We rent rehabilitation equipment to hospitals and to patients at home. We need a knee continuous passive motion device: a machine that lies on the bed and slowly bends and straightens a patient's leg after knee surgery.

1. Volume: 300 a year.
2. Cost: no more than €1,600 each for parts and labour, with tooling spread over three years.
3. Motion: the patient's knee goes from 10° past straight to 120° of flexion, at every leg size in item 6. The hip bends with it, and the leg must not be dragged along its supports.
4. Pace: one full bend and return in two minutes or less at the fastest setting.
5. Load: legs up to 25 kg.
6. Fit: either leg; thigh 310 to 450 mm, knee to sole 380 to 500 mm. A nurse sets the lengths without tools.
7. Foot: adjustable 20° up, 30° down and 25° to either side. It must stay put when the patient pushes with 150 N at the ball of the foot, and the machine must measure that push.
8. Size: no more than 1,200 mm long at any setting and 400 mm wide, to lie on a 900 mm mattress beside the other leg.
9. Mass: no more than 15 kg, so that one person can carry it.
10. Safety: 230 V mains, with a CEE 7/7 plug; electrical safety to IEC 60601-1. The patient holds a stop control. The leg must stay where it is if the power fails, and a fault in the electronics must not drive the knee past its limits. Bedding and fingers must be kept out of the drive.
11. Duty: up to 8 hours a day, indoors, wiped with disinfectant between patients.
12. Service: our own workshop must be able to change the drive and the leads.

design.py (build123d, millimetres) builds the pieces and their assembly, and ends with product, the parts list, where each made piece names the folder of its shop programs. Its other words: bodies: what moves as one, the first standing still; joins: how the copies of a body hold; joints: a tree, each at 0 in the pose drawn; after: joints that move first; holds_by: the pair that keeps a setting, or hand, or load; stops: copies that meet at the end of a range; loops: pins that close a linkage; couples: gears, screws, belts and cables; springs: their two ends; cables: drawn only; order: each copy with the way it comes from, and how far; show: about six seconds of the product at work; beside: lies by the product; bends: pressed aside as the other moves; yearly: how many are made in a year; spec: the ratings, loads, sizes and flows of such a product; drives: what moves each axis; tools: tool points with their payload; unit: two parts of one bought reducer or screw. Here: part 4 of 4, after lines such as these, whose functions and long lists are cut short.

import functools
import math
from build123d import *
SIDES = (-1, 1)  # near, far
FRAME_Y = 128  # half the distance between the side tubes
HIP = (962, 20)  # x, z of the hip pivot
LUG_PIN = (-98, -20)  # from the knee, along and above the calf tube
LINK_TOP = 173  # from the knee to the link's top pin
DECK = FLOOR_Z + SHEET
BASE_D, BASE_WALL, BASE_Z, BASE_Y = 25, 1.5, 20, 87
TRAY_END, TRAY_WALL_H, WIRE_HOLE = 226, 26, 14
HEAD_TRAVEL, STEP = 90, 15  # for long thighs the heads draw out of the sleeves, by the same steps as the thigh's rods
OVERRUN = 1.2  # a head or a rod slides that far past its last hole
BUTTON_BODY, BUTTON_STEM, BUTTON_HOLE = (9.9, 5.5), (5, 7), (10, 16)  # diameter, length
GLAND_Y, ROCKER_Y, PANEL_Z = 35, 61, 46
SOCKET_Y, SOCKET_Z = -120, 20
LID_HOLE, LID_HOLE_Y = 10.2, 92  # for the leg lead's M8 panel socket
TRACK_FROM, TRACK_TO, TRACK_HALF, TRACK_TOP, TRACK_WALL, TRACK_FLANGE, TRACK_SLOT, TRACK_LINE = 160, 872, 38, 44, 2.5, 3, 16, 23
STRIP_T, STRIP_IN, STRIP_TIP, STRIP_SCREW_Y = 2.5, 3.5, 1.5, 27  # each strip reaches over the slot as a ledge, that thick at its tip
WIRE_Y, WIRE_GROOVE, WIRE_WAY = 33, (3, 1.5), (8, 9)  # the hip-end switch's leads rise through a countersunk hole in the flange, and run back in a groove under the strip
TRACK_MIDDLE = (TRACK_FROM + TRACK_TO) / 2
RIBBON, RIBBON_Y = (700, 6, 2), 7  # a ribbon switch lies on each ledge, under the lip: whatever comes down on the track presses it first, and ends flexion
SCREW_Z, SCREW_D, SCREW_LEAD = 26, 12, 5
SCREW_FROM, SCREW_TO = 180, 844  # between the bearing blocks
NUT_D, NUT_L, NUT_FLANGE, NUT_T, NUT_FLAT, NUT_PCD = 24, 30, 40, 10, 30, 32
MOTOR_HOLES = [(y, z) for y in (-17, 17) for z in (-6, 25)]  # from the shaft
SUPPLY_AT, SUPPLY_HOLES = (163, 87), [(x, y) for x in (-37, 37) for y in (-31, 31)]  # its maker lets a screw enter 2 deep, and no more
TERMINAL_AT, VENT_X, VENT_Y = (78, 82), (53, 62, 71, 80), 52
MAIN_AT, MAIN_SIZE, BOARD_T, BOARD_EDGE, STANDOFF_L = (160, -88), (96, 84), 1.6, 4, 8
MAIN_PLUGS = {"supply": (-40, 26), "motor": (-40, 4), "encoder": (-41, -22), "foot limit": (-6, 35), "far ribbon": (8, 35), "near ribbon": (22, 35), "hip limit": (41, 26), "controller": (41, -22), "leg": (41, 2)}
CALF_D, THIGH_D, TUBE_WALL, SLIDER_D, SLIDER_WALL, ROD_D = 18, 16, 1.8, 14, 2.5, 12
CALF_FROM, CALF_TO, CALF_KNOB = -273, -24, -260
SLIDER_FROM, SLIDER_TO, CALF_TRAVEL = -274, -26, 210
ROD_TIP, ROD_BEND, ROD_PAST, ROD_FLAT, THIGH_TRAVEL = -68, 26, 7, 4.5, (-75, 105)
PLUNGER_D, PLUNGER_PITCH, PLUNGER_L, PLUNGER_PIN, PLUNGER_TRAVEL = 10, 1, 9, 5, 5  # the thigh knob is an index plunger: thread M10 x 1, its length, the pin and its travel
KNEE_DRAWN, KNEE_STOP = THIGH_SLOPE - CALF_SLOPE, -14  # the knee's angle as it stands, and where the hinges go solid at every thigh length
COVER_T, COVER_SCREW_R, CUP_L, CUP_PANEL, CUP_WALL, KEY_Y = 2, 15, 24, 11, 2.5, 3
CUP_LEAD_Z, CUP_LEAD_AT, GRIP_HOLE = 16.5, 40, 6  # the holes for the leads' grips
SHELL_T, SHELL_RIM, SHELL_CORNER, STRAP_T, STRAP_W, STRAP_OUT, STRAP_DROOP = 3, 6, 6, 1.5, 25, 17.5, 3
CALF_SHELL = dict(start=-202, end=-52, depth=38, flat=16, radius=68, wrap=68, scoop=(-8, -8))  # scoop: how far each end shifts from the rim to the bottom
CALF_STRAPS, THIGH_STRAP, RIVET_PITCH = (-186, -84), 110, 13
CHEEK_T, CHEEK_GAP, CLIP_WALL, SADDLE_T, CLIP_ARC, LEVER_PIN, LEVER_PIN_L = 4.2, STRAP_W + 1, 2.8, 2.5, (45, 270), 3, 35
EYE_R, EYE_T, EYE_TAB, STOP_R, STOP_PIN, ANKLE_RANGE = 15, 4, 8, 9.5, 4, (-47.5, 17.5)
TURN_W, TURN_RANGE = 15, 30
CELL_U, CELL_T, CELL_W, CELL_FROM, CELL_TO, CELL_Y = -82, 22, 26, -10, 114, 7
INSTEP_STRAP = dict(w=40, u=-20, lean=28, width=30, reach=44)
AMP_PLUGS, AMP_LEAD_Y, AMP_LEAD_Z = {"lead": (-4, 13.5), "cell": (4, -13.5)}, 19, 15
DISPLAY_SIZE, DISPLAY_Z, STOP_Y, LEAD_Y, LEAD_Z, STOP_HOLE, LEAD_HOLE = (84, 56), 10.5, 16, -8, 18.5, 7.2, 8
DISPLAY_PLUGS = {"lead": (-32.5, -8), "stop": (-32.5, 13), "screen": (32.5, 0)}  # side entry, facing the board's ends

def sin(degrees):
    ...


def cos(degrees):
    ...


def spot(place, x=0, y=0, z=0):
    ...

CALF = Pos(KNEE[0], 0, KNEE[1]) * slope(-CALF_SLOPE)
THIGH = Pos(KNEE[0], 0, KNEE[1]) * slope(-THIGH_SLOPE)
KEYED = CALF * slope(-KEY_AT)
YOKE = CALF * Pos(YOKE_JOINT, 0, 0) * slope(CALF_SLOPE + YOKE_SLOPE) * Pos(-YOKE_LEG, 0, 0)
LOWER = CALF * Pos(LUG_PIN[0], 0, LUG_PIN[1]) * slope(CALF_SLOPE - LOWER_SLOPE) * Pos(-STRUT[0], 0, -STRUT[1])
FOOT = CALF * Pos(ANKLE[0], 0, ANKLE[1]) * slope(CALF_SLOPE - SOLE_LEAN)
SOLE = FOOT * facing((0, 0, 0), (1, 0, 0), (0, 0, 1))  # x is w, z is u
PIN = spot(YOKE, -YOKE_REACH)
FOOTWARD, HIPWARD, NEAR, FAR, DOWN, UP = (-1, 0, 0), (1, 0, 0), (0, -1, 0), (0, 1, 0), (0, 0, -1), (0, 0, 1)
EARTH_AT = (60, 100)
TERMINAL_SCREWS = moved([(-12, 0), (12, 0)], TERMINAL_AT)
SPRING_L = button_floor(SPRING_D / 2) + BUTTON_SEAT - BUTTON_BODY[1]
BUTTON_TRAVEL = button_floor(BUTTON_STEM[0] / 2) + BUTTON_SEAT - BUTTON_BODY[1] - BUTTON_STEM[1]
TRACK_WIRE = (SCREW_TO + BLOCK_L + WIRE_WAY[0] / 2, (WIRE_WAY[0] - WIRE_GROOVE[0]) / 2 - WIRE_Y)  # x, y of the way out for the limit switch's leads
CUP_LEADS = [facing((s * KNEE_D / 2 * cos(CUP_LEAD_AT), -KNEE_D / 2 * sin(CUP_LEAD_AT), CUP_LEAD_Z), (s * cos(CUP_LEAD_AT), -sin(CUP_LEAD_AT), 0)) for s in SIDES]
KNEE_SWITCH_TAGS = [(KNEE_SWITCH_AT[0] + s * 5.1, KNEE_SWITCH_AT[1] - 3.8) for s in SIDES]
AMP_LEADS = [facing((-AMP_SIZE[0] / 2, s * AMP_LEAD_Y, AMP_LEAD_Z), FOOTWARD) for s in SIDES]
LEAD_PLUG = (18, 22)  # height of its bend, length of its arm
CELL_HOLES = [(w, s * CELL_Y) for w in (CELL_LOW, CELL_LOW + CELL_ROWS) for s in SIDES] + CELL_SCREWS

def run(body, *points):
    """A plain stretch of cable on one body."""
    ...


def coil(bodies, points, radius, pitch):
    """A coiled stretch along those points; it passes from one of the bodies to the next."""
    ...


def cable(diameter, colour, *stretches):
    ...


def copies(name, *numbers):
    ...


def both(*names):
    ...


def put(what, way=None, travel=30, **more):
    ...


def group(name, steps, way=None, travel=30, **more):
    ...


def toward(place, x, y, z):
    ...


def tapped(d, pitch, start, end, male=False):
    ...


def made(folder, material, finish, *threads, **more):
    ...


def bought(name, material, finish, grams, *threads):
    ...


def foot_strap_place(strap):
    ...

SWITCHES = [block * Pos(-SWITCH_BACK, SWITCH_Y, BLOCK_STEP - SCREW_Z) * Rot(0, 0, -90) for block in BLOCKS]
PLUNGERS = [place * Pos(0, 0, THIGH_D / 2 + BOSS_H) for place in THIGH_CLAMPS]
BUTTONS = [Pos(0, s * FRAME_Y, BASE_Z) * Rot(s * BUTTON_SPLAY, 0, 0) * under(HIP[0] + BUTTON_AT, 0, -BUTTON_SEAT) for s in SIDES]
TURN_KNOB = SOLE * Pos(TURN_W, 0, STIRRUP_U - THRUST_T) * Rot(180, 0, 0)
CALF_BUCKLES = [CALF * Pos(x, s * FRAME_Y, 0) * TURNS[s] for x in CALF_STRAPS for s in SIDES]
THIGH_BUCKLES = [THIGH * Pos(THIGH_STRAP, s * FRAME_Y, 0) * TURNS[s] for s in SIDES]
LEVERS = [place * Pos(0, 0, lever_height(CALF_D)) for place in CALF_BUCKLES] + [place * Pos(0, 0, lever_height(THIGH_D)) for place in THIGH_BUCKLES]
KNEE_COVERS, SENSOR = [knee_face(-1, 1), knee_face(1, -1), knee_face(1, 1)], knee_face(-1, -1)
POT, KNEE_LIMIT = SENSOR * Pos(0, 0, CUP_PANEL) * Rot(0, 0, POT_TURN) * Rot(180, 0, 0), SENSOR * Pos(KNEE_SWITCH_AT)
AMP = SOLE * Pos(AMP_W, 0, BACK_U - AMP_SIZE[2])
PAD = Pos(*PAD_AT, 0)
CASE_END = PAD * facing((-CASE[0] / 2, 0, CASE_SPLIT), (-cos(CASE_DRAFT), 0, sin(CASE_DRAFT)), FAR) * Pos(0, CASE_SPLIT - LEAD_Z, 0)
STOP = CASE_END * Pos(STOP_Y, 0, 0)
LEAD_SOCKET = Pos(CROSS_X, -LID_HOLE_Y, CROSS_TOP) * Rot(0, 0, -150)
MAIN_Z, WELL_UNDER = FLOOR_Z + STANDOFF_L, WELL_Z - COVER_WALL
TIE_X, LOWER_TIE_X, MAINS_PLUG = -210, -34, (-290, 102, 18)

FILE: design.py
STEEL, STRONG, INOX, ALU, PROFILE, ACETAL, NYLON, FILLED = "mild steel S235", "structural steel S355", "stainless steel 304", "aluminium 6061-T6", "aluminium 6063-T6", "acetal (POM)", "PA12", "PA6-GF30"
WHITE, DARK, POLISHED, BLACK, CREAM, WEBBING = "#e6e3da paint", "#454442 paint", "polished stainless steel", "#1d1e21 plastic", "#ddd8c6 plastic", "#17171a fabric"
SCREW_SET = f"ball screw and nut 12 x 5, thread {SCREW_TO - SCREW_FROM} long, ends machined, 6 kN"
MOTOR = "self-locking worm gear motor 24 V 30 W, 30:1, 150 rpm and 0.9 N m at 1.8 A, with encoder"
BUSH_NYLON = "filled pa6 with solid lubricant"
COUPLING = "jaw coupling 20 x 30, bores 8 and 6, 5 N m"
LIMIT = "lever limit switch 20 x 10, 5 A 250 V, solder tags"
KNEE_SWITCH_NAME = "subminiature microswitch with lever, 13 x 6, 3 A, solder tags"
POTENTIOMETER = "rotary potentiometer 16 mm, 10k linear, conductive plastic, D shaft 25, M7"
KNOBS = "ribbed knob 22, M6 x 16 stud", "ribbed knob 36 with long hub, M8 x 20 stud", "ribbed knob 34, M8 x 20 stud"
PLUNGER_NAME, LEAD_SOCKET_NAME = "short index plunger M10 x 1, sprung hardened pin 5, travel 5, knob 22", "circular connector M8 A, 8 pins, panel, rear mount, with its lead, 30 V, 1.5 A"
GLAND_NAME, SOCKET_NAME, STOP_NAME = "cable gland M12 x 1.5 with bend guard, nylon", "round panel socket M12, 6 pins, 3 A", "stop push button 7 mm with a 12 mm cap, normally closed, 1 A"
STANDARD = {  # screws in tapped metal go in with threadlocker, and so do the lock nut, the pivot screws and the hip feet
    "Hip pin": "ISO2338 5x20", "Foot screw": "ISO7380 M4x12", "Head stop screw": "ISO7380 M6x10", "Track screw": "ISO4762 M4x8", "Block screw": "ISO7380 M5x10", "Retainer screw": "ISO7380 M3x20",
    "Bearing outer ring": "BEARING 608", "Bearing inner ring": "BEARING 608", "Switch screw": "ISO4762 M2x10", "Lock nut": "ISO4035 M8x1",
    "Stay screw": "ISO7380 M4x8", "Pad screw": "ISO10642 M4x16", "Shoe screw": "ISO10642 M4x12", "Motor screw": "ISO7380 M4x16", "Bracket screw": "ISO7380 M4x8",
    "Bracket nut": "CLINCH M4", "Pillar nut": "ISO4032 M4", "Slider stop screw": "ISO4026 M3x4", "Ankle washer": "ISO7089 M8",
    "Hub screw": "ISO4026 M4x6", "Supply washer": "ISO7089 M3", "Supply screw": "ISO7380 M3x4",
    "Terminal screw": "ISO7380 M3x5", "Earth screw": "ISO7380 M4x8", "Earth nut": "ISO4032 M4", "Board standoff": "STANDOFF M3x8",
    "Board screw": "ISO7380 M3x6", "Cover screw": "ISO7380 M4x8", "Yoke washer": "ISO7089 M6", "Yoke nut": "ISO7040 M6", "Bow screw": "ISO7380 M5x12",
    "Near key screw": "ISO4026 M3x12", "Far key screw": "ISO4026 M3x16", "Knee screw": "TAPPING 2.9x9.5", "Strap rivet": "RIVET 3x4.5",
    "Mount screw": "ISO4762 M5x20", "Sole screw": "ISO10642 M3x8",
    "Cell screw": "ISO10642 M5x20", "Box screw": "ISO7380 M3x25", "Amplifier screw": "TAPPING 2.2x6.5", "Display screw": "TAPPING 2.2x6.5", "Case screw": "TAPPING 2.9x13",
}
PIECES = {
    "Tray": made("tray", STEEL, WHITE),
    "Rim tube": made("rim_tube", STEEL, WHITE),
    "Mains panel": made("panel", STEEL, WHITE),
    "Base tube": made("base_tube", STEEL, WHITE),
    "Cross member": made("cross_member", STEEL, WHITE),
    "Cross lid": made("cross_lid", STEEL, WHITE),
    "Sleeve": made("sleeve", STEEL, WHITE),
    "Sleeve boss": made("sleeve_boss", STEEL, WHITE),
    "Hip bar": made("hip_bar", STEEL, WHITE),
    "Near hip head": made("near_hip_head", ALU, "aluminium"),
    "Far hip head": made("far_hip_head", ALU, "aluminium"),
    "Snap button": made("snap_button", INOX, "stainless steel"),
    "Button spring": made("button_spring", INOX, "stainless steel"),
    "Track": made("track", PROFILE, WHITE),
    "Track strip": made("track_strip", PROFILE, WHITE),
    "Slot lip": made("slot_lip", "silicone", "#cfcab6 rubber"),
    "Bearing block": made("bearing_block", ALU, "aluminium"),
    "Bearing retainer": made("bearing_retainer", INOX, "stainless steel"),
    "Carriage": made("carriage", ALU, "aluminium"),
    "Slide pad": made("slide_pad", ACETAL, "white plastic"),
    "Post shoe": made("post_shoe", INOX, "stainless steel"),
    "Post": made("post", INOX, "stainless steel"),
    "Post hub": made("post_hub", INOX, "stainless steel"),
    "Motor bracket": made("motor_bracket", STEEL, "zinc steel"),
    "Main board": made("main_board", "FR4", "green plastic"),
    "Cover": made("cover", "ABS V0", "#e9e9e6 plastic"),
    "Yoke": made("yoke", INOX, POLISHED),
    "Yoke lug": made("yoke_lug", INOX, POLISHED),
    "Calf tube": made("calf_tube", INOX, POLISHED),
    "Calf lug": made("calf_lug", INOX, POLISHED),
    "Lower tube": made("lower_tube", INOX, POLISHED),
    "Strut": made("strut", INOX, POLISHED),
    "Thigh tube": made("thigh_tube", INOX, POLISHED),
    "Weld boss": made("weld_boss", INOX, POLISHED),
    "Pivot boss": made("pivot_boss", INOX, POLISHED),
    "Clamp boss": made("clamp_boss", INOX, POLISHED),
    "Plunger boss": made("plunger_boss", INOX, POLISHED),
    "Near hip rod": made("near_hip_rod", INOX, POLISHED),
    "Far hip rod": made("far_hip_rod", INOX, POLISHED),
    "Curved link": made("curved_link", INOX, "stainless steel"),
    "Near elbow": made("near_elbow", NYLON, BLACK),
    "Far elbow": made("far_elbow", NYLON, BLACK),
    "Bow": made("bow", INOX, POLISHED),
    "Knee housing": made("knee_housing", FILLED, BLACK),
    "Knee tongue": made("knee_tongue", FILLED, BLACK),
    "Knee pin": made("knee_pin", INOX, "stainless steel"),
    "Sensor pin": made("sensor_pin", INOX, "stainless steel"),
    "Knee cover": made("knee_cover", ACETAL, BLACK),
    "Sensor cup": made("sensor_cup", NYLON, BLACK),
    "Sensor lid": made("sensor_lid", NYLON, BLACK),
    "Calf shell": made("calf_shell", "PP", CREAM),
    "Thigh shell": made("thigh_shell", "PP", CREAM),
    "Calf strap": made("calf_strap", "fabric", WEBBING),
    "Thigh strap": made("thigh_strap", "fabric", WEBBING),
    "Calf buckle": made("calf_buckle", ACETAL, BLACK),
    "Thigh buckle": made("thigh_buckle", ACETAL, BLACK),
    "Buckle lever": made("buckle_lever", ACETAL, "#2c3038 plastic"),
    "Calf slider": made("calf_slider", INOX, POLISHED),
    "Ankle eye": made("ankle_eye", INOX, POLISHED),
    "Stirrup": made("stirrup", STRONG, DARK),
    "Ankle disc": made("ankle_disc", STRONG, DARK),
    "Friction washer": made("friction_washer", "rubber NBR", "black rubber"),
    "Ankle lining": made("ankle_lining", "rubber NBR", "black rubber"),
    "Thrust plate": made("thrust_plate", STRONG, DARK),
    "Cell mount": made("cell_mount", ALU, "grey anodised aluminium"),
    "Cell spacer": made("cell_spacer", INOX, "stainless steel"),
    "Back plate": made("back_plate", STRONG, DARK),
    "Sole": made("sole", "ABS", CREAM),
    "Heel cup": made("heel_cup", "ABS", CREAM),
    "Toe strap": made("toe_strap", "fabric", WEBBING),
    "Instep strap": made("instep_strap", "fabric", WEBBING),
    "Instep pad": made("instep_pad", "foam", "#232326 fabric"),
    "Amplifier box": made("amplifier_box", NYLON, BLACK),
    "Amplifier board": made("amplifier_board", "FR4", "green plastic"),
    "Case bottom": made("case_bottom", "ABS", BLACK),
    "Case top": made("case_top", "ABS", BLACK),
    "Display board": made("display_board", "FR4", "green plastic"),
    **{name: {"bought": size} for name, size in STANDARD.items()},
    "Strip screw": {"bought": "ISO10642 M3x5", "finish": "zinc steel"},
    "Cup screw": bought("tapping screw with collar DIN 968 2.9 x 19, zinc-plated", "steel", "zinc steel", 1, tapped(2.9, -1.1, (0, 0, 0), (0, 0, -19), True)),
    "Tube plug": bought("ribbed soft end plug for tube dia. 25 x 1.5", "TPE", BLACK, 2),
    **dict.fromkeys(("Socket pin", "Saddle pin"), bought("coiled roll pin 3 x 4, stainless", "stainless steel 301", "stainless steel", 0.14)),
    "Knee stop pin": bought("hardened dowel pin 5 m6 x 28, steel, ISO 8734", "hardened steel, 60 HRC", "ground steel", 4.3),
    "Ankle stop pin": bought("hardened dowel pin 4 m6 x 16, steel, ISO 8734", "hardened steel, 60 HRC", "ground steel", 1.58),
    "Rotation stop pin": bought("hardened dowel pin 4 m6 x 20, steel, ISO 8734", "hardened steel, 60 HRC", "ground steel", 1.97),
    "Lever pin": bought("grooved pin 3 x 35, round head, stainless", "stainless steel", "stainless steel", 2.1),
    "Rubber foot": bought("rubber foot 20 x 6 with a steel insert, screw hole M4", "rubber", "black rubber", 2),
    "Hip foot": bought("rubber foot 20 x 7.5 with a tapped steel insert M3", "rubber", "black rubber", 3, tapped(3, 0.5, (0, 0, 2), (0, 0, 6.6))),
    "Foot stud": bought("weld stud M3 x 6, ISO 13918 PT, steel 4.8, copper plated", STEEL, "copper plated steel", 0.35, tapped(3, 0.5, (0, 0, 2), (0, 0, 6), True)),
    "Buffer": bought("self-adhesive buffer 10 x 3, polyurethane, 90 Shore A", "TPU", "black rubber", 0.28),
    "Cup grip": bought("strain relief grommet for a 6 mm hole, 3 mm panel, grips cord 3", "TPE", "black rubber", 0.22),
    "Box grip": bought("strain relief grommet, split, for a 6 mm hole, 2 mm panel, grips cord 3", "TPE", "black rubber", 0.2),
    "Blind grommet": bought("rubber grommet, blind, for a 10 mm hole, 1.5 mm panel", "rubber", "black rubber", 0.6),
    "Case grommet": bought("strain relief grommet for an 8 mm hole, cord 4", "rubber", "black rubber", 0.4),
    "Limit switch": bought(LIMIT, "pbt", BLACK, 1.6),
    "Switch lever": {**bought(LIMIT, "stainless steel 301", "stainless steel", 0.2), "flexible": True},
    "Knee switch": bought(KNEE_SWITCH_NAME, "pbt", BLACK, 0.5),
    "Knee lever": {**bought(KNEE_SWITCH_NAME, "stainless steel 301", "stainless steel", 0.1), "flexible": True},
    "Ribbon switch": bought("self-adhesive ribbon switch 6 x 2, 700 long, shuts at 5 N, four wires, 24 V 1 A", "PVC", "#dedbd0 plastic", 14),
    "Ball screw": bought(SCREW_SET, "bearing steel", "bright steel", 560, tapped(SCREW_D, SCREW_LEAD, (0, 0, 0), (0, 0, SCREW_TO - SCREW_FROM), True), tapped(8, 1, (0, 0, -21), (0, 0, -13), True)),
    "Ball nut": bought(SCREW_SET, "bearing steel", "grey steel", 137, tapped(SCREW_D, SCREW_LEAD, (0, 0, -NUT_T), (0, 0, NUT_L))),
    "Circlip": {**bought("shaft circlip DIN 471 8 x 0.8", "spring steel", "blackened steel", 0.2), "flexible": True},
    **dict.fromkeys(("Post bush", "Pivot bush"), bought("flanged plain bush 8 x 10 x 5.5, flange 15, plastic", BUSH_NYLON, "dark grey plastic", 0.37)),
    "Hip bush": bought("plain sleeve bush 5 x 7 x 12, plastic", "acetal", "dark grey plastic", 0.3),
    "Gear motor": bought(MOTOR, "zinc and steel", "grey zinc steel", 780, *[tapped(4, 0.7, (0, y, z), (-9, y, z)) for y, z in MOTOR_HOLES]),
    "Motor shaft": bought(MOTOR, "steel C45", "steel", 16),
    "Motor bush": bought("anti-vibration grommet with steel sleeve, M4, for an 8 mm hole", "rubber", "black rubber", 1.2),
    "Motor hub": bought(COUPLING, "aluminium", "aluminium", 8, tapped(4, 0.7, (10, 0, 10), (4, 0, 10))),
    "Screw hub": bought(COUPLING, "aluminium", "aluminium", 9, tapped(4, 0.7, (10, 0, 10), (3, 0, 10))),
    "Coupling spider": bought(COUPLING, "TPU", "red rubber", 2),
    "Power supply": bought("enclosed medical power supply 100-240 V to 24 V 50 W, 2.2 A, 99 x 82 x 30", "aluminium", "aluminium", 230, *[tapped(3, 0.5, (x, y, 0), (x, y, 2)) for x, y in SUPPLY_HOLES]),
    "Fuse terminal": bought("mains terminal block, 3 ways, with two fuses T 2 A 250 V, in live and neutral", "PA6 V0", "white plastic", 17, *[tapped(3, 0.5, (x - TERMINAL_AT[0], 0, 0), (x - TERMINAL_AT[0], 0, 4)) for x, _ in TERMINAL_SCREWS]),
    "Earth tag": bought("toothed ring terminal M4, earth", "copper", "tin", 0.35),
    "Cord gland": bought(GLAND_NAME, "PA6", BLACK, 4, tapped(12, 1.5, (0, 0, 0), (0, 0, -8), True)),
    "Gland nut": bought(GLAND_NAME, "PA6", BLACK, 1, tapped(12, 1.5, (0, 0, 0), (0, 0, 4))),
    "Mains switch": bought("round rocker switch 20 mm, two poles, 6 A 250 V, snap-in", "PA6", "#a01818 plastic", 5),
    "Mains plug": bought("mains plug CEE 7/7, 16 A 250 V, moulded on its cord", "PVC", BLACK, 40),
    "Controller socket": bought(SOCKET_NAME, "brass", "nickel", 6, tapped(12, 1, (0, 0, 0), (0, 0, 9.5), True)),
    "Socket nut": bought(SOCKET_NAME, "brass", "nickel", 1, tapped(12, 1, (0, 0, 0), (0, 0, 2))),
    "Controller plug": bought("round cable plug M12, 6 contacts, 3 A, keyed", "PA6", BLACK, 10, tapped(12, 1, (0, 0, 4.5), (0, 0, 9.6))),
    "Lead socket": bought(LEAD_SOCKET_NAME, "brass", "nickel", 6, tapped(10, 0.75, (0, 0, 0), (0, 0, 8), True), tapped(8, 1, (0, 0, 1), (0, 0, 8))),
    "Lead nut": bought(LEAD_SOCKET_NAME, "brass", "nickel", 1, tapped(10, 0.75, (0, 0, 0), (0, 0, 2.5))),
    "Lead plug": bought("circular cable plug M8 A, 8 pins, angled, keyed, moulded on its lead, 30 V, 1.5 A", "PA6", BLACK, 5, tapped(8, 1, (0, 0, 1), (0, 0, 8), True)),
    "Dust cap": bought("dust cap on a strap for an M12 plug", "rubber", "black rubber", 2),
    "Cover pillar": bought("hexagon standoff M4 x 80, female-female, brass", "brass", "nickel", 21, tapped(4, 0.7, (0, 0, 0), (0, 0, 12)), tapped(4, 0.7, (0, 0, 80), (0, 0, 68))),
    "Middle pillar": bought("hexagon standoff M4 x 20, male-female, brass", "brass", "nickel", 6, tapped(4, 0.7, (0, 0, 0), (0, 0, -6), True), tapped(4, 0.7, (0, 0, 20), (0, 0, 8))),
    "Motor stay": bought("hexagon standoff M4 x 85, male-female, steel", "steel", "zinc steel", 28, tapped(4, 0.7, (0, 0, 0), (0, 0, -8), True), tapped(4, 0.7, (0, 0, 85), (0, 0, 73))),
    "Nut screw": bought("shoulder screw 4 x 12, M3, 12.9", "steel", "blackened steel", 2.4, tapped(3, 0.5, (0, 0, 0), (0, 0, -7), True)),
    "Yoke screw": bought("low-head shoulder screw 8 x 20, M6, stainless", "stainless steel", "stainless steel", 12, tapped(6, 1, (0, 0, 0), (0, 0, -10), True)),
    "Pivot screw": bought("low-head shoulder screw 8 x 6, M6, stainless", "stainless steel", "stainless steel", 6, tapped(6, 1, (0, 0, 0), (0, 0, -7), True)),
    "Length knob": bought(KNOBS[0], "PA6", BLACK, 4),
    "Length stud": bought(KNOBS[0], "steel", "zinc steel", 4, tapped(6, 1, (0, 0, 0), (0, 0, -16), True)),
    "Plunger body": bought(PLUNGER_NAME, "stainless steel", "stainless steel", 8, tapped(PLUNGER_D, PLUNGER_PITCH, (0, 0, 0), (0, 0, -PLUNGER_L), True)),
    "Thigh knob": bought(PLUNGER_NAME, "steel pin, hardened, with a pa6 knob", BLACK, 8),
    "Ankle knob": bought(KNOBS[1], "PA6", BLACK, 28),
    "Ankle stud": bought(KNOBS[1], "steel", "zinc steel", 18, tapped(8, 1.25, (0, 0, 0), (0, 0, -20), True)),
    "Rotation knob": bought(KNOBS[2], "PA6", BLACK, 16),
    "Rotation stud": bought(KNOBS[2], "steel", "zinc steel", 12, tapped(8, 1.25, (0, 0, 0), (0, 0, -20), True)),
    "Potentiometer": bought(POTENTIOMETER, "zinc steel", "zinc steel", 6.5, tapped(7, 0.75, (0, 0, 1), (0, 0, 7), True)),
    "Potentiometer nut": bought(POTENTIOMETER, "brass", "nickel", 0.8, tapped(7, 0.75, (0, 0, 0), (0, 0, 2))),
    "Potentiometer shaft": bought(POTENTIOMETER, "aluminium", "aluminium", 2),
    "Calf tie": bought("cable tie 3.6 x 100, closed on 18", "PA6", BLACK, 0.5),
    "Lower tie": bought("cable tie 3.6 x 100, closed on 16", "PA6", BLACK, 0.5),
    "Load cell": bought("single-point load cell 500 N, 124 x 26 x 22, 2 mV/V", "aluminium", "#55534f paint", 150, *[tapped(5, 0.8, (w, y, 0), (w, y, CELL_T)) for w, y in CELL_HOLES]),
    "Touch screen": bought("4.3 inch colour touch display with its controller, serial, 5 V 1.2 W", "glass", "#5d7896 plastic", 60),
    "Stop button": bought(STOP_NAME, "PA6", "red plastic", 1.5, tapped(7, 0.75, (0, 0, 0), (0, 0, -8), True)),
    "Button nut": bought(STOP_NAME, "brass", "nickel", 0.5, tapped(7, 0.75, (0, 0, 0), (0, 0, 2))),
}

BODIES = {
    "frame": ["Tray-1"],
    "screw": ["Ball screw-1", "Lock nut-1", "Circlip-1", "Motor shaft-1", "Motor hub-1", "Screw hub-1", "Coupling spider-1", *both("Hub screw"), *copies("Bearing inner ring", 1, 2, 3)],
    "carriage": ["Carriage-1", "Ball nut-1", "Post-1", "Post hub-1", "Post shoe-1", *both("Nut screw", "Slide pad", "Post bush"), *copies("Pad screw", 1, 2, 3, 4), *copies("Shoe screw", 1, 2, 3, 4)],
    "calf": ["Yoke-1", "Yoke screw-1", "Yoke washer-1", "Yoke nut-1", "Near key screw-1", "Far key screw-1", "Sensor pin-1", "Knee pin-1", "Potentiometer shaft-1", "Calf shell-1", "Calf tie-1",
             *both("Yoke lug", "Calf tube", "Calf lug", "Pivot bush", "Length knob", "Length stud", "Knee tongue", "Socket pin", "Calf strap", "Clamp boss", "Slider stop screw"),
             *[f"{name}-{n}" for name in ("Strap rivet", "Calf buckle", "Saddle pin", "Buckle lever", "Lever pin") for n in (1, 2, 3, 4)]],
    "thigh": ["Bow-1", "Near elbow-1", "Far elbow-1", "Sensor cup-1", "Sensor lid-1", "Potentiometer-1", "Potentiometer nut-1", "Knee switch-1", "Knee lever-1", "Thigh shell-1", "Thigh strap-1",
              *both("Thigh tube", "Bow screw", "Knee housing", "Knee stop pin", "Cup screw", "Cup grip", "Thigh buckle"), *copies("Knee cover", 1, 2, 3), *copies("Knee screw", *range(1, 7)), *copies("Socket pin", 3, 4, 5, 6),
              *copies("Pivot boss", 3, 4), *[f"{name}-{n}" for name in ("Pivot screw", "Strap rivet", "Saddle pin", "Buckle lever", "Lever pin") for n in (5, 6)]],
    "hip heads": ["Near hip head-1", "Far hip head-1", *both("Hip pin", "Button spring")],
    "near button": ["Snap button-1"],
    "far button": ["Snap button-2"],
    "hip rods": ["Near hip rod-1", "Far hip rod-1", *both("Hip bush")],
    "lower tubes": ["Lower tie-1", *both("Lower tube", "Strut", "Weld boss", "Pivot boss", "Plunger boss", "Plunger body"), *copies("Pivot screw", 1, 2, 3, 4)],
    "near knob": ["Thigh knob-1"],
    "far knob": ["Thigh knob-2"],
    "links": [*both("Curved link"), *copies("Pivot bush", 3, 4, 5, 6)],
    "sliders": both("Calf slider", "Ankle eye"),
    "stirrup": ["Stirrup-1", *both("Ankle disc", "Ankle stop pin", "Thrust plate", "Ankle washer", "Ankle knob", "Ankle stud"), *copies("Ankle lining", 1, 2, 3, 4)],
    "foot": ["Cell mount-1", "Rotation knob-1", "Rotation stud-1", "Rotation stop pin-1", "Friction washer-1", "Thrust plate-3", "Load cell-1", "Cell spacer-1", "Back plate-1", "Sole-1", "Heel cup-1", "Toe strap-1", "Instep strap-1",
             "Instep pad-1", "Amplifier box-1", "Amplifier board-1", *both("Mount screw", "Box screw", "Box grip", "Amplifier screw"), *copies("Cell screw", 1, 2, 3, 4), *copies("Sole screw", 1, 2, 3, 4)],
}

ELBOWS, RODS, HEADS = ({1: f"Near {name}-1", 2: f"Far {name}-1"} for name in ("elbow", "hip rod", "hip head"))
BUCKLES = copies("Calf buckle", 1, 2, 3, 4) + both("Thigh buckle")
HOSTS = 2 * both("Calf tube") + both("Thigh tube")
JOINS = [
    ["Rim tube-1", "Tray-1", "weld"], ["Mains panel-1", "Tray-1", "weld"], ["Post-1", "Post shoe-1", "weld"], ["Post hub-1", "Post-1", "weld"],  # seams are TIG-welded, the foot studs stud-welded
    ["Knee switch-1", "Sensor cup-1", "glue"], ["Blind grommet-1", "Cross lid-2", "snap"], ["Case grommet-1", "Case top-1", "snap"], ["Mains switch-1", "Mains panel-1", "snap"],
    ["Circlip-1", "Ball screw-1", "snap"], ["Dust cap-1", "Controller plug-1", "press"], ["Sensor lid-1", "Sensor cup-1", "snap"], ["Touch screen-1", "Case top-1", "glue"],
    ["Toe strap-1", "Back plate-1", "tie"], ["Instep strap-1", "Back plate-1", "tie"],  # each end goes through its wing and closes with hook and loop
    ["Instep pad-1", "Instep strap-1", "sew"], ["Heel cup-1", "Sole-1", "glue"], ["Rotation stop pin-1", "Cell mount-1", "press"], ["Calf tie-1", "Calf tube-1", "tie"], ["Lower tie-1", "Lower tube-1", "tie"],
    *[[f"Board standoff-{n}", "Tray-1", "press"] for n in (1, 2, 3, 4)],
    *[[f"Bearing inner ring-{n}", "Ball screw-1", "press"] for n in (1, 2, 3)],
    *[[f"Buffer-{n}", f"Bearing block-{(n + 1) // 2}", "glue"] for n in (1, 2, 3, 4)],
    *[join for n, (clip, tube) in enumerate(zip(BUCKLES, HOSTS), 1) for join in ([clip, tube, "snap"], [f"Saddle pin-{n}", clip, "press"], [f"Lever pin-{n}", clip, "press"])],
    *[join for n in (1, 2) for join in (
        [f"Base tube-{n}", "Tray-1", "weld"], [f"Base tube-{n}", "Cross member-1", "weld"], [f"Sleeve-{n}", "Cross member-1", "weld"], [f"Hip bar-{n}", f"Sleeve-{n}", "weld"], [f"Foot stud-{n}", f"Hip bar-{n}", "weld"], [f"Cross lid-{n}", "Cross member-1", "weld"],
        [f"Sleeve boss-{n}", f"Sleeve-{n}", "weld"], [f"Tube plug-{n}", "Rim tube-1", "press"], [f"Tube plug-{n + 2}", f"Sleeve-{n}", "press"], [f"Hip pin-{n}", HEADS[n], "press"], [f"Hip bush-{n}", RODS[n], "press"],
        [f"Slot lip-{n}", f"Track strip-{n}", "glue"], [f"Post bush-{n}", "Post hub-1", "press"], [f"Yoke lug-{n}", "Yoke-1", "weld"], [f"Calf tube-{n}", "Yoke-1", "weld"], [f"Calf lug-{n}", f"Calf tube-{n}", "weld"],
        [f"Strut-{n}", f"Lower tube-{n}", "weld"], [f"Weld boss-{n}", f"Strut-{n}", "weld"], [f"Pivot boss-{n}", f"Lower tube-{n}", "weld"], [f"Pivot boss-{n + 2}", f"Thigh tube-{n}", "weld"],
        [f"Clamp boss-{n}", f"Calf tube-{n}", "weld"], [f"Plunger boss-{n}", f"Lower tube-{n}", "weld"], [f"Pivot bush-{n}", f"Calf lug-{n}", "press"],
        [f"Pivot bush-{n + 2}", f"Curved link-{n}", "press"], [f"Pivot bush-{n + 4}", f"Curved link-{n}", "press"], [f"Knee tongue-{n}", f"Calf tube-{n}", "glue"],
        [f"Knee housing-{n}", f"Thigh tube-{n}", "glue"], [ELBOWS[n], f"Thigh tube-{n}", "glue"], [f"Socket pin-{n}", f"Knee tongue-{n}", "press"],
        [f"Socket pin-{n + 2}", f"Knee housing-{n}", "press"], [f"Socket pin-{n + 4}", ELBOWS[n], "press"], [f"Ankle eye-{n}", f"Calf slider-{n}", "weld"],
        [f"Ankle disc-{n}", "Stirrup-1", "weld"], [f"Ankle stop pin-{n}", f"Ankle disc-{n}", "press"], [f"Ankle lining-{n}", f"Ankle disc-{n}", "glue"], [f"Ankle lining-{n + 2}", f"Thrust plate-{n}", "glue"],
        [f"Knee stop pin-{n}", f"Knee housing-{n}", "press"], [f"Cup grip-{n}", "Sensor cup-1", "snap"], [f"Box grip-{n}", "Amplifier box-1", "snap"],
        [f"Ribbon switch-{n}", f"Track strip-{n}", "glue"], [f"Bracket nut-{n}", "Motor bracket-1", "press"])],
]

OUTS = {1: NEAR, 2: FAR}
SOLE_FRONT, SOLE_BACK = toward(FOOT, 1, 0, 0), toward(FOOT, -1, 0, 0)
ORDER = [
    # the hip heads, and the welded base, whose sleeves go over them with the buttons pressed
    *[step for n in (1, 2) for step in group(f"head {n}", [put(HEADS[n]), *[put(f"{name}-{n}", toward(BUTTONS[n - 1], 0, 0, 1)) for name in ("Button spring", "Snap button")]], UP if n > 1 else None)],
    *group("base", [
        put("Tray-1"), put("Rim tube-1", UP), put("Mains panel-1", UP, 70), put(both("Base tube"), UP, 40), put("Cross member-1", HIPWARD), put("Sleeve-1", NEAR), put("Sleeve-2", FAR),
        put("Sleeve boss-1", FAR), put("Sleeve boss-2", NEAR), put("Hip bar-1", NEAR), put("Hip bar-2", FAR), put(both("Cross lid"), UP), put(both("Foot stud"), DOWN), put(copies("Board standoff", 1, 2, 3, 4), DOWN), put(both("Tube plug"), HIPWARD), put(copies("Tube plug", 3, 4), FOOTWARD),
        put("Blind grommet-1", UP)], FOOTWARD, 150, aside={name: toward(place, 0, 0, -BUTTON_TRAVEL) for name, place in zip(both("Snap button"), BUTTONS)}),
    put("Head stop screw-1", FAR), put("Head stop screw-2", NEAR), put("Lead socket-1", path=[(0, 0, -16), (0, LID_HOLE_Y, 0), (0, 0, 40)]), put("Lead nut-1", UP),
    put(both("Cover pillar"), UP), put(both("Rubber foot", "Hip foot"), DOWN), put(both("Foot screw"), DOWN),
    # the drive: track, screw, carriage and motor
    *group("drive", [
        put(["Ball screw-1", "Ball nut-1"]),
        *group("carriage", [
            *group("post", [put("Post shoe-1"), put("Post-1", UP), put("Post hub-1", NEAR), put("Post bush-1", NEAR), put("Post bush-2", FAR)]),
            put("Carriage-1", DOWN), put(copies("Shoe screw", 1, 2, 3, 4), UP),
            *[step for n in (1, 2) for step in (put(f"Slide pad-{n}", OUTS[n]), put(copies("Pad screw", 2 * n - 1, 2 * n), OUTS[n]))]], HIPWARD, 680),
        put(both("Nut screw"), FOOTWARD), put("Bearing retainer-1", FOOTWARD, 110),
        *[put([f"Bearing inner ring-{n}", f"Bearing outer ring-{n}"], way, 110) for n, way in ((1, FOOTWARD), (2, FOOTWARD), (3, HIPWARD))],
        put("Lock nut-1", FOOTWARD, 100), put("Circlip-1", HIPWARD),
        *[step for n, way, back in ((1, FOOTWARD, HIPWARD), (2, HIPWARD, FOOTWARD)) for step in group(f"block {n}", [
            put(f"Bearing block-{n}"), put(copies("Buffer", 2 * n - 1, 2 * n), back), put([f"Limit switch-{n}", f"Switch lever-{n}"], UP), put(copies("Switch screw", 2 * n - 1, 2 * n), UP)], way, 110)],
        put(both("Retainer screw"), FOOTWARD), put("Track-1", HIPWARD, 790), put(copies("Track screw", 1, 2, 3, 4), DOWN), put(both("Motor stay"), FOOTWARD),
        *[step for n, s in enumerate(SIDES, 1) for step in group(f"strip {n}", [
            put(f"Track strip-{n}"), put(f"Ribbon switch-{n}", UP), put(f"Slot lip-{n}", HIPWARD, 720)], path=[(0, 0, 3), (0, s * 45, 0)])],
        put(copies("Strip screw", *range(1, 15)), UP),
        *group("motor", [
            put("Motor bracket-1"), put(both("Bracket nut"), UP, 10), put(copies("Motor bush", 1, 2, 3, 4), HIPWARD), put(["Gear motor-1", "Motor shaft-1"], FOOTWARD), put(copies("Motor screw", 1, 2, 3, 4), HIPWARD),
            put(["Motor hub-1", "Coupling spider-1", "Screw hub-1"], HIPWARD), put("Hub screw-1", FAR, 50), put("Middle pillar-1", UP), put("Pillar nut-1", DOWN, 10)], FOOTWARD),
        put(both("Stay screw"), FOOTWARD, 50), put("Hub screw-2", FAR, 50)], UP, 90),
    put(copies("Block screw", 1, 2, 3, 4), DOWN), put(both("Bracket screw"), DOWN),
    # mains and main board
    put("Cord gland-1", FOOTWARD), put("Gland nut-1", HIPWARD, 8), put("Mains switch-1", FOOTWARD), put(["Power supply-1", "Fuse terminal-1"], UP, 90), put(copies("Supply washer", 1, 2, 3, 4), DOWN),
    put([*copies("Supply screw", 1, 2, 3, 4), *both("Terminal screw")], DOWN),
    put("Earth screw-1", DOWN), put("Earth tag-1", UP), put("Earth nut-1", UP), put("Controller socket-1", FOOTWARD, 12), put("Socket nut-1", HIPWARD),
    put("Main board-1", UP, 90), put(copies("Board screw", 1, 2, 3, 4), UP), put("Cover-1", UP, 90), put(copies("Cover screw", 1, 2, 3), UP),
    # the leg frame
    *group("leg frame", [
        put("Yoke-1"), put(both("Yoke lug"), toward(YOKE, -1, 0, 0)), put(both("Calf tube"), toward(CALF, 0, 0, 1)), put("Calf lug-1", NEAR), put("Calf lug-2", FAR), put(both("Clamp boss"), toward(CALF, 0, 0, 1)),
        put("Pivot bush-1", FAR), put("Pivot bush-2", NEAR), put(both("Knee tongue"), toward(CALF, 1, 0, 0)), put(both("Socket pin"), toward(CALF, 0, 0, -1)),
        *group("thigh frame", [
            put("Bow-1"),
            *[step for n in (1, 2) for step in group(f"thigh {n}", [
                put(f"Thigh tube-{n}"), put(f"Pivot boss-{n + 2}", OUTS[n]), put(ELBOWS[n], toward(THIGH, 1, 0, 0)), put(f"Knee housing-{n}", toward(THIGH, -1, 0, 0), 40),
                put(copies("Socket pin", n + 2, n + 4), toward(THIGH, 0, 0, -1))], toward(THIGH, 0, 0, 1))],
            put(both("Bow screw"), toward(THIGH, 0, 0, 1))], toward(CALF, 1, 0, 0), 45),
        put(["Sensor pin-1", "Knee stop pin-1"], NEAR, 40), put(["Knee pin-1", "Knee stop pin-2"], FAR, 40),
        *group("knee sensor", [
            put("Sensor cup-1"), put(["Potentiometer-1", "Potentiometer shaft-1"], NEAR), put("Potentiometer nut-1", FAR), put(["Knee switch-1", "Knee lever-1"], FAR),
            *[put(f"Cup grip-{n}", toward(SENSOR * place, 0, 0, 1), 10) for n, place in enumerate(CUP_LEADS, 1)]], NEAR),
        put(["Near key screw-1", "Far key screw-1"], toward(KEYED, 0, 0, -1)), put(copies("Knee cover", 1, 3), FAR), put("Knee cover-2", NEAR),
        put(copies("Knee screw", 5, 6), FAR), put(both("Cup screw"), NEAR),
        *[put(copies("Knee screw", 2 * n - 1, 2 * n), path=[[0, way * 20, 0], [0, 0, 60]]) for n, way in ((1, 1), (2, -1))], put("Sensor lid-1", NEAR),
        *[step for n in (1, 2) for step in (
            *group(f"lower tube {n}", [
                put(f"Lower tube-{n}"), put(f"Strut-{n}", toward(LOWER, 0, 0, 1)), put([f"{name}-{n}" for name in ("Weld boss", "Pivot boss", "Plunger boss")], OUTS[n]),
                *group(f"rod {n}", [put(RODS[n]), put(f"Hip bush-{n}", OUTS[n])], toward(LOWER, 1, 0, 0), 190), put([f"Plunger body-{n}", f"Thigh knob-{n}"], OUTS[n])], toward(LOWER, 0, 0, -1), 60),
            *group(f"link {n}", [put(f"Curved link-{n}"), put(copies("Pivot bush", n + 2, n + 4), OUTS[3 - n])], OUTS[n]), put(copies("Pivot screw", n, n + 2, n + 4), OUTS[n]))]], UP, 120),
    put("Hip pin-1", NEAR), put("Hip pin-2", FAR), put("Yoke screw-1", NEAR), put("Yoke washer-1", FAR), put("Yoke nut-1", FAR),
    # shells and straps
    *[put(clip, toward(place, 0, cos(sum(CLIP_ARC) / 2), sin(sum(CLIP_ARC) / 2))) for clip, place in zip(BUCKLES, CALF_BUCKLES + THIGH_BUCKLES)],
    put(copies("Saddle pin", 1, 2, 3, 4), toward(CALF, 0, 0, 1)), put(copies("Saddle pin", 5, 6), toward(THIGH, 0, 0, 1)),
    put([*both("Calf strap"), "Thigh strap-1"], in_place="threaded"), put(["Calf shell-1", "Thigh shell-1"], UP, 80), put(copies("Strap rivet", *range(1, 7)), UP),
    put(copies("Buckle lever", 1, 2, 3, 4), toward(CALF, 0, 0, 1)), put(copies("Buckle lever", 5, 6), toward(THIGH, 0, 0, 1)),
    *[put(f"Lever pin-{n}", toward(place, 1, 0, 0), LEVER_PIN_L + 1) for n, place in enumerate(LEVERS, 1)],
    # the foot unit
    *group("foot unit", [
        put("Stirrup-1"),
        put("Ankle disc-1", NEAR), put("Ankle disc-2", FAR),
        *[step for n in (1, 2) for step in (
            put(f"Ankle stop pin-{n}", OUTS[n]), put(f"Ankle lining-{n}", OUTS[n]),
            *group(f"slider {n}", [put(f"Calf slider-{n}"), put(f"Ankle eye-{n}", toward(CALF, -1, 0, 0))], OUTS[n]),
            *group(f"thrust plate {n}", [put(f"Thrust plate-{n}"), put(f"Ankle lining-{n + 2}", OUTS[3 - n])], OUTS[n]), put(f"Ankle washer-{n}", OUTS[n]), put([f"Ankle knob-{n}", f"Ankle stud-{n}"], OUTS[n]))],
        *group("footplate", [
            put("Back plate-1"), put("Cell spacer-1", SOLE_BACK), put("Load cell-1", SOLE_BACK), put(copies("Cell screw", 1, 2, 3, 4), SOLE_FRONT), put("Sole-1", SOLE_FRONT, 60), put(copies("Sole screw", 1, 2, 3, 4), SOLE_FRONT),
            put("Heel cup-1", SOLE_FRONT, 60), put("Cell mount-1", SOLE_BACK), put(both("Mount screw"), SOLE_BACK), put("Rotation stop pin-1", SOLE_BACK), put("Friction washer-1", SOLE_BACK),
            *group("amplifier", [put("Amplifier box-1"), put("Amplifier board-1", SOLE_FRONT), put(both("Amplifier screw"), SOLE_FRONT), put(both("Box grip"), toward(AMP, -1, 0, 0), 10)], SOLE_BACK), put(both("Box screw"), SOLE_BACK),
            put(["Toe strap-1", "Instep strap-1"], in_place="threaded"), put("Instep pad-1", path=[toward(foot_strap_place(INSTEP_STRAP), *move) for move in ((0, 0, 5), (50, 0, 0))])], SOLE_FRONT, 150),
        put("Thrust plate-3", SOLE_BACK), put(["Rotation knob-1", "Rotation stud-1"], SOLE_BACK)], toward(CALF, -1, 0, 0), 260),
    *[put([f"Length knob-{n}", f"Length stud-{n}"], toward(CALF, 0, 0, 1)) for n in (1, 2)], put(both("Slider stop screw"), FAR, 10),
    put("Lead plug-1", path=[(0, 0, 10), (-130, 0, 0), (0, -130, 0)]), put(["Calf tie-1", "Lower tie-1"], in_place="tied"),
    # the hand controller
    *group("controller", [
        put("Case bottom-1"), put("Display board-1", UP), put(copies("Display screw", 1, 2, 3, 4), UP),
        *group("case top", [put("Case top-1"), put("Touch screen-1", DOWN), put("Stop button-1", toward(STOP, 0, 0, 1)), put("Button nut-1", path=[toward(STOP, 0, 0, -16), (0, 0, -30)]), put("Case grommet-1", FOOTWARD)], UP),
        put(copies("Case screw", 1, 2, 3, 4), DOWN)], UP, 50),
    *group("plug", [put("Controller plug-1"), put("Dust cap-1", HIPWARD, 40)], HIPWARD), put("Mains plug-1", UP),
]


def on_main(plug, x=0, y=0, z=0):
    """A point over one of the main board's plugs."""
    return MAIN_AT[0] + MAIN_PLUGS[plug][0] + x, MAIN_AT[1] + MAIN_PLUGS[plug][1] + y, MAIN_Z + BOARD_T + 7 + z


def on_display(plug, out=0, y=0, z=0):
    """A point in the mouth of one of the display board's sockets."""
    x = DISPLAY_PLUGS[plug][0]
    return spot(PAD, x + math.copysign(7 + out, x), DISPLAY_PLUGS[plug][1] + y, DISPLAY_Z + BOARD_T + 3.5 + z)


def through_grip(place):
    """From inside a wall to its outside."""
    return [spot(place, z=z) for z in (-5, 0, 4)]


def at_tie(tube, x, diameter):
    """Along the near tube's outer side, under a cable tie."""
    return [spot(tube, x + run, -FRAME_Y - diameter / 2 - 1.5) for run in (2, -2)]


def under_strip(lane):
    """Up through the track's flange and along the near strip's groove, to the foot end."""
    y, z = 0.6 * lane - WIRE_Y, TRACK_TOP + WIRE_GROOVE[1] / 2
    return [(TRACK_WIRE[0], y + 0.7, TRACK_TOP - TRACK_FLANGE), *[(x, y, z) for x in (TRACK_WIRE[0] - 3, TRACK_WIRE[0] - 8, TRACK_MIDDLE, TRACK_FROM + 5, TRACK_FROM - 1)]]


# Mains, 100 to 240 V, 1 A at most: plug, cord, gland, fuse terminal (T 2 A in the live core and in the neutral), two-pole switch, power supply; earth to the supply and to a stud on a masked spot of the tray.
# 24 V, 2.2 A from the supply to J1 of the main board: the motor through relay K1 and the DRV8871 bridge on J2. With K1 off the motor is shorted, and the worm holds the leg.
# J1 is a JST VH and J2 a Molex Micro-Fit, so that the supply's lead and the motor's can't be swapped.
# The bridge gives 2 A at most, and 0.7 A beyond 50 degrees of flexion, where the linkage's leverage is great; the processor reads the current at 1 V an ampere, and turns back on a rise.
# The potentiometer's voltage rises with flexion. Once the sensor cup is set, trimmer RV1, which reaches 30 degrees either way, puts that change of current at 50 degrees; the maker sets it with the cover off.
# The stop button is in series with K1's coil. K1 holds itself by its second contact: once the button or the watchdog has dropped it, it stays off until a new start is given.
# Extension runs, as a 5 V signal, through the knee switch (J7) and the foot-end switch (J4), flexion through the hip-end switch (J5) and both ribbon switches (J9, J10): each cuts its direction without the processor, as a broken wire does.
# 5 V, 0.3 A from the main board's 1 A converter: processor, motor encoder (J3), controller (J6: 5 V, serial, stop loop), knee potentiometer and load cell amplifier (J7).
# J7 leads to the M8 socket on the cross member. From there the seven-core coiled lead, the sensor cup and the four-core lead to the amplifier's plug are one harness, which is changed as a whole.
CABLES = [
    cable(5, "black", run("frame", (MAINS_PLUG[0] + 58, MAINS_PLUG[1], 18), (-162, 99, 17), (-88, 82, 40), (-30, 46, 49), (2, GLAND_Y, PANEL_Z), (20, GLAND_Y, PANEL_Z), (40, GLAND_Y, PANEL_Z), (62, 46, 40), (72, 62, 24), (74, 71, 20))),
    cable(2, "brown", run("frame", (78, 76, 35), (72, 70, 46), (53, 66, 50))),
    cable(2, "blue", run("frame", (78, 84, 35), (70, 78, 44), (53, 66, 42))),
    cable(2, "brown", run("frame", (53, 58, 50), (85, 64, 52), (114, 106, 40), (122, 120, 25))),
    cable(2, "blue", run("frame", (53, 58, 42), (85, 60, 44), (114, 98, 38), (122, 110.5, 25))),
    cable(2, "green", run("frame", (76, 93, 18), (70, 100, 16), (EARTH_AT[0] + 4, EARTH_AT[1], DECK + 1.5))),
    cable(2, "green", run("frame", (EARTH_AT[0] + 2, EARTH_AT[1] + 4, DECK + 1.5), (80, 108, 24), (110, 102, 36), (122, 101, 25))),
    *[cable(2, colour, run("frame", (122, y, 25), (126, y - 12, 48), (130 + 2 * s, 0, 66), (124 + 2 * s, -48, 48), on_main("supply", y=2 * s, z=3))) for colour, s, y in (("red", 1, 82), ("black", -1, 91.5))],
    *[cable(2, colour, run("frame", (62, -91, z), (74, -97, z), (104, -92, z - 4), on_main("motor", -1, y, 3))) for colour, y, z in (("black", -1.5, 44), ("red", 1.5, 49))],
    cable(3, "grey", run("frame", (52, -104, 46), (62, -112, 46), (84, -106, 42), (108, -106, 38), on_main("encoder"))),
    *[cable(1.4, "grey", run("frame", spot(SWITCHES[0], 8 * s, -8.5, 3.2), spot(SWITCHES[0], 6 * s, -21, 3.2), (144 + s, 17 - 3 * s, 40), (147 + s, -10, 47), on_main("foot limit", s, 14, 18), on_main("foot limit", s))) for s in SIDES],
    *[cable(1, "grey", run("frame", *[spot(SWITCHES[1], x, y, 3.2) for x, y in turn], *under_strip(s), (154 - s, -38, 44), (159, -45 - s, 44), (186, -56 - s, 44), on_main("hip limit", -2, -s, 10), on_main("hip limit", y=-s)))
      for s, turn in ((-1, ((-8, -8), (-8, -12.5))), (1, ((8, -8), (7, -12), (0, -15.5))))],
    *[cable(1.4, "grey", run("frame", *[(x, s * RIBBON_Y + 1.5 * k, TRACK_TOP + STRIP_T + 1) for x in (TRACK_MIDDLE - RIBBON[0] / 2, TRACK_FROM - 1)], *[(x - k, y, z + k) for x, y, z in turn], on_main(plug, -2 * k, z=12), on_main(plug, -2 * k)))
      for s, plug, turn in ((1, "far ribbon", ((153, 1, 53), (155, -32, 56))), (-1, "near ribbon", ((155, -14, 49), (163, -30, 51), (176, -45, 49)))) for k in SIDES],  # a pair from each of its two strips
    cable(4, "grey", run("frame", (TRAY_END - 10, SOCKET_Y, SOCKET_Z), (208, -118, 28), on_main("controller"))),
    cable(4, "black", run("frame", (TRAY_END + 42, SOCKET_Y, SOCKET_Z), (290, -118, 24), (318, -110, 33), (355, -98, 38), (382, -120, 26), (384, -160, 14)),
          coil(["frame"], [(365, -182, 11), (302, -166, 11), (221, -174, 11), (114, -174, 11), (27, -178, 11)], 8, 6),
          run("frame", (14, -156, 22), (-14, -134, 25), (-27, -181, 22), (15, -230, 18), spot(CASE_END, LEAD_Y, 0, 20), spot(CASE_END, LEAD_Y), on_display("lead", 16, 0, 1.5), on_display("lead"))),
    cable(3, "black", run("frame", on_main("leg"), on_main("leg", 7, -1, 4), (218, -89, 24), *[(x, -BASE_Y - 3, BASE_Z) for x in (230, 510, 790)], (822, -LID_HOLE_Y, 21), spot(LEAD_SOCKET, z=-14), spot(LEAD_SOCKET, z=-9))),

    cable(3, "black", run("frame", *[spot(LEAD_SOCKET, LEAD_PLUG[1] + out, 0, LEAD_PLUG[0]) for out in (-2, 4)]),
          coil(["frame", "lower tubes"], [(806, -111, 60), (792, -130, 55), (772, -146, 55), (752, -148, 61), (738, -143, 76)], 4.5, 3.8), run("lower tubes", *at_tie(LOWER, LOWER_TIE_X, THIGH_D)[::-1]),
          coil(["lower tubes", "thigh"], [(752, -136, 95), (767, -134, 98), (783, -127, 103), (780, -118, 112), (766, -127, 113), (754, -143, 108)], 4.5, 3.6),  # this loop opens to the 200 mm between tie and cup in full flexion
          run("thigh", (744, -156, 106), *through_grip(SENSOR * CUP_LEADS[1])[::-1], spot(SENSOR, 12.5, 0, 17), spot(SENSOR, 10, 9, 16), spot(SENSOR, 4, 14, 15), spot(POT, 5, -14.5, -3))),
    *[cable(1, "grey", run("thigh", *[spot(SENSOR, *point) for point in ((*tag, 3.8), (*tag, CUP_PANEL + 1), *way)]))  # two cores of the leg lead
      for tag, way in zip(KNEE_SWITCH_TAGS, (((0, -13, 19), (7, -8, 21), (11.5, -1, 19)), ((9, -15, 15), (12, -12, CUP_LEAD_Z))))],
    cable(3, "black", run("thigh", spot(POT, -5, -14.5, -3), spot(SENSOR, -13, 5, 17), spot(SENSOR, -12.5, -2, 17), *through_grip(SENSOR * CUP_LEADS[0])), run("calf", (672, -150, 114), (648, -147, 115)),
          coil(["calf"], [(632, -149, 118), (598, -147, 134), (560, -138, 152)], 4.5, 7), run("calf", (540, -139, 166), *at_tie(CALF, TIE_X, CALF_D)),
          coil(["calf", "calf", "stirrup"], [(506, -146, 174), (475, -146, 162), (440, -146, 160), (400, -135, 180), (346, -124, 204)], 4.5, 5.5),
          coil(["stirrup", "stirrup", "foot"], [(335, -120, 214), (330, -108, 238), (345, -84, 268), (370, -55, 296), (396, -32, 326)], 4.5, 8),
          run("foot", spot(AMP * AMP_LEADS[1], z=12), *through_grip(AMP * AMP_LEADS[1])[::-1], spot(AMP, *AMP_PLUGS["lead"], 17))),
    cable(3, "black", run("foot", spot(SOLE, CELL_FROM, 0, CELL_U + 11), spot(SOLE, CELL_FROM - 16, -8, CELL_U + 13), spot(SOLE, -8, -21, CELL_U + 14), spot(SOLE, 60, -20, CELL_U + 16), *through_grip(AMP * AMP_LEADS[0])[::-1], spot(AMP, *AMP_PLUGS["cell"], 17))),
    *[cable(1.4, "grey", run("frame", spot(STOP, 1.5 * s, 0, -16), on_display("stop", 9, 1.5 * s, 1), on_display("stop", 0, 1.25 * s))) for s in SIDES],
    cable(2, "grey", run("frame", on_display("screen", 15, 0, 7.5), on_display("screen", 12, 0, 2), on_display("screen", 5), on_display("screen"))),
]

# The processor turns back with the patient's knee at -10 and 120 degrees. At every thigh length the knee switch cuts extension at -12, and the hinges go solid at -14.
# On a short thigh the leg bends further than the hinge. The processor shows the leg's angle, and shortens the stroke: from the shortest step up, to 107, 109, 110, 112, 114, 116, 117, 118 and 119 degrees at the hinge, then 120.
# The thigh's step is entered on the screen. The machine doesn't start unless the carriage's count and the hinge's angle agree with it, which they don't with the rods or the heads a step off.
# The track's two switches and the buffers behind them end the stroke of the longest thigh.
# With the thigh 30 or more out and a long calf, the foot unit comes down on the lips short of 120 degrees, at worst near 80 with the toes fully down: the ribbon switches end flexion, and the later strokes end 3 degrees sooner.
STROKE, FLEXED = (-17, 569), 514  # the last: the leg at 120 degrees with the thigh as drawn
HEAD_RANGE = (0, HEAD_TRAVEL + OVERRUN)
THIGH_RANGE = (THIGH_TRAVEL[0] - OVERRUN, THIGH_TRAVEL[1] + OVERRUN)
AS_DRAWN, LONGEST = {"thigh length": 0, "hip slide": 0}, {"thigh length": THIGH_TRAVEL[1], "hip slide": HEAD_TRAVEL}
PULLED, PRESSED = dict.fromkeys(("near knob", "far knob"), PLUNGER_TRAVEL), dict.fromkeys(("near button", "far button"), BUTTON_TRAVEL)
product = {
    "name": "Knee continuous passive motion machine",
    "yearly": 300,
    "pieces": PIECES,
    "bodies": BODIES,
    "joins": JOINS,
    "joints": [
        {"name": "carriage", "type": "slide", "on": "frame", "moves": "carriage", "at": [PIN.X, 0, SCREW_Z], "axis": HIPWARD, "range": STROKE, "after": LONGEST},
        {"name": "screw", "type": "hinge", "on": "frame", "moves": "screw", "at": [SCREW_FROM, 0, SCREW_Z], "axis": HIPWARD},
        {"name": "yoke", "type": "hinge", "on": "carriage", "moves": "calf", "at": PIN, "axis": NEAR},
        {"name": "knee", "type": "hinge", "on": "calf", "moves": "thigh", "at": spot(CALF), "axis": FAR, "range": [KNEE_STOP - KNEE_DRAWN, 128.5], "after": AS_DRAWN},
        {"name": "hip slide", "type": "slide", "on": "frame", "moves": "hip heads", "at": [HIP[0], 0, HIP[1]], "axis": HIPWARD, "range": HEAD_RANGE,
         "after": {**PRESSED, "carriage": 110, "thigh length": 0}, "holds_by": ["Snap button-1", "Sleeve-1"]},
        *[{"name": name, "type": "slide", "on": "hip heads", "moves": name, "at": spot(place), "axis": toward(place, 0, 0, -1), "range": [0, travel]} for (name, travel), place in zip(PRESSED.items(), BUTTONS)],
        {"name": "hip", "type": "hinge", "on": "hip heads", "moves": "hip rods", "at": [HIP[0], 0, HIP[1]], "axis": FAR, "range": [-1.5, 108.5], "after": {**PULLED, "hip slide": 0}},  # its top, 115 degrees of hip flexion, is reached with the shortest thigh
        {"name": "thigh length", "type": "slide", "on": "hip rods", "moves": "lower tubes", "at": spot(LOWER), "axis": toward(LOWER, -1, 0, 0), "range": THIGH_RANGE,
         "after": {**PULLED, "carriage": 110, "hip slide": 0}, "holds_by": ["Thigh knob-1", "Near hip rod-1"]},  # like the hip slide, it springs into the next step, and doesn't lock between
        *[{"name": name, "type": "slide", "on": "lower tubes", "moves": name, "at": spot(place), "axis": toward(place, 0, 0, 1), "range": [0, travel]} for (name, travel), place in zip(PULLED.items(), PLUNGERS)],
        {"name": "link", "type": "hinge", "on": "lower tubes", "moves": "links", "at": spot(LOWER), "axis": NEAR},
        {"name": "calf length", "type": "slide", "on": "calf", "moves": "sliders", "at": spot(CALF, CALF_FROM), "axis": toward(CALF, -1, 0, 0), "range": [SLIDER_FROM - CALF_FROM, CALF_TRAVEL], "holds_by": ["Length stud-1", "Calf slider-1"]},
        {"name": "ankle", "type": "hinge", "on": "sliders", "moves": "stirrup", "at": spot(FOOT), "axis": FAR, "range": ANKLE_RANGE, "holds_by": ["Ankle lining-1", "Ankle eye-1"]},
        {"name": "foot rotation", "type": "hinge", "on": "stirrup", "moves": "foot", "at": spot(TURN_KNOB), "axis": SOLE_FRONT, "range": [-TURN_RANGE, TURN_RANGE], "holds_by": ["Friction washer-1", "Stirrup-1"]},
    ],
    "loops": [
        {"between": ["lower tubes", "calf"], "at": spot(CALF, LUG_PIN[0], 0, LUG_PIN[1]), "axis": FAR},
        {"between": ["links", "thigh"], "at": spot(THIGH, LINK_TOP), "axis": FAR},
    ],
    "stops": [
        {"joint": "knee", "at": KNEE_STOP - KNEE_DRAWN, "between": ["Knee stop pin-1", "Knee tongue-1"]},
        *[{"joint": "hip slide", "at": end, "between": [HEADS[1], other]} for end, other in zip(HEAD_RANGE, ("Tube plug-3", "Head stop screw-1"))],
        *[{"joint": name, "at": end, "between": [f"Snap button-{n}", other]} for n, name in enumerate(PRESSED, 1) for end, other in ((0, f"Sleeve-{n}"), (BUTTON_TRAVEL, HEADS[n]))],
        *[{"joint": "thigh length", "at": end, "between": ["Plunger body-1", "Near hip rod-1"]} for end in THIGH_RANGE],
        {"joint": "calf length", "at": SLIDER_FROM - CALF_FROM, "between": ["Ankle eye-1", "Calf tube-1"]},
        {"joint": "calf length", "at": CALF_TRAVEL, "between": ["Slider stop screw-1", "Calf slider-1"]},
        *[{"joint": "ankle", "at": end, "between": ["Ankle stop pin-1", "Ankle eye-1"]} for end in ANKLE_RANGE],
        *[{"joint": "foot rotation", "at": s * TURN_RANGE, "between": ["Rotation stop pin-1", "Stirrup-1"]} for s in SIDES],
    ],
    "springs": [{"copy": f"Button spring-{n}", "from": ["hip heads", spot(place, z=-BUTTON_BODY[1] - SPRING_L)], "to": [name, spot(place, z=-BUTTON_BODY[1])]} for n, (name, place) in enumerate(zip(PRESSED, BUTTONS), 1)],
    "bends": [["Switch lever-1", "Slide pad-2"], ["Switch lever-2", "Slide pad-1"], ["Switch lever-2", "Carriage-1"], ["Knee lever-1", "Sensor pin-1"]],
    "couples": [{"follows": "screw", "drive": "carriage", "ratio": -360 / SCREW_LEAD, "between": ["Ball screw-1", "Ball nut-1"], "unit": True}],
    "drives": [{"joint": "carriage", "by": ["Gear motor-1", "Motor shaft-1"], "rated": 1000, "peak": 1100, "speed": 12.5, "brake": True}],
    "tools": [{"on": "Calf shell-1", "at": spot(CALF, sum(CALF_STRAPS) / 2, 0, SHELL_T - CALF_SHELL["depth"]), "payload_kg": 25}],  # an adult's leg; the hip bars keep the motor end down under it, even at a child's thigh length
    "cables": CABLES,
    "order": ORDER,
    "beside": ["Case bottom-1", "Mains plug-1"],
    "show": [
        {"move": {"carriage": FLEXED, **AS_DRAWN}, "seconds": 2.5},
        {"move": {"carriage": 120, **AS_DRAWN}, "seconds": 1.5},
        {"move": {"carriage": 120, **AS_DRAWN, "calf length": 60, "ankle": -25, "foot rotation": 15}, "seconds": 0.8},
        {"move": {"carriage": 0, **AS_DRAWN, "calf length": 0, "ankle": 0, "foot rotation": 0}, "seconds": 1.2},
    ],
    "spec": {"grams": 12200, "volts": 230, "watts": 60},
}
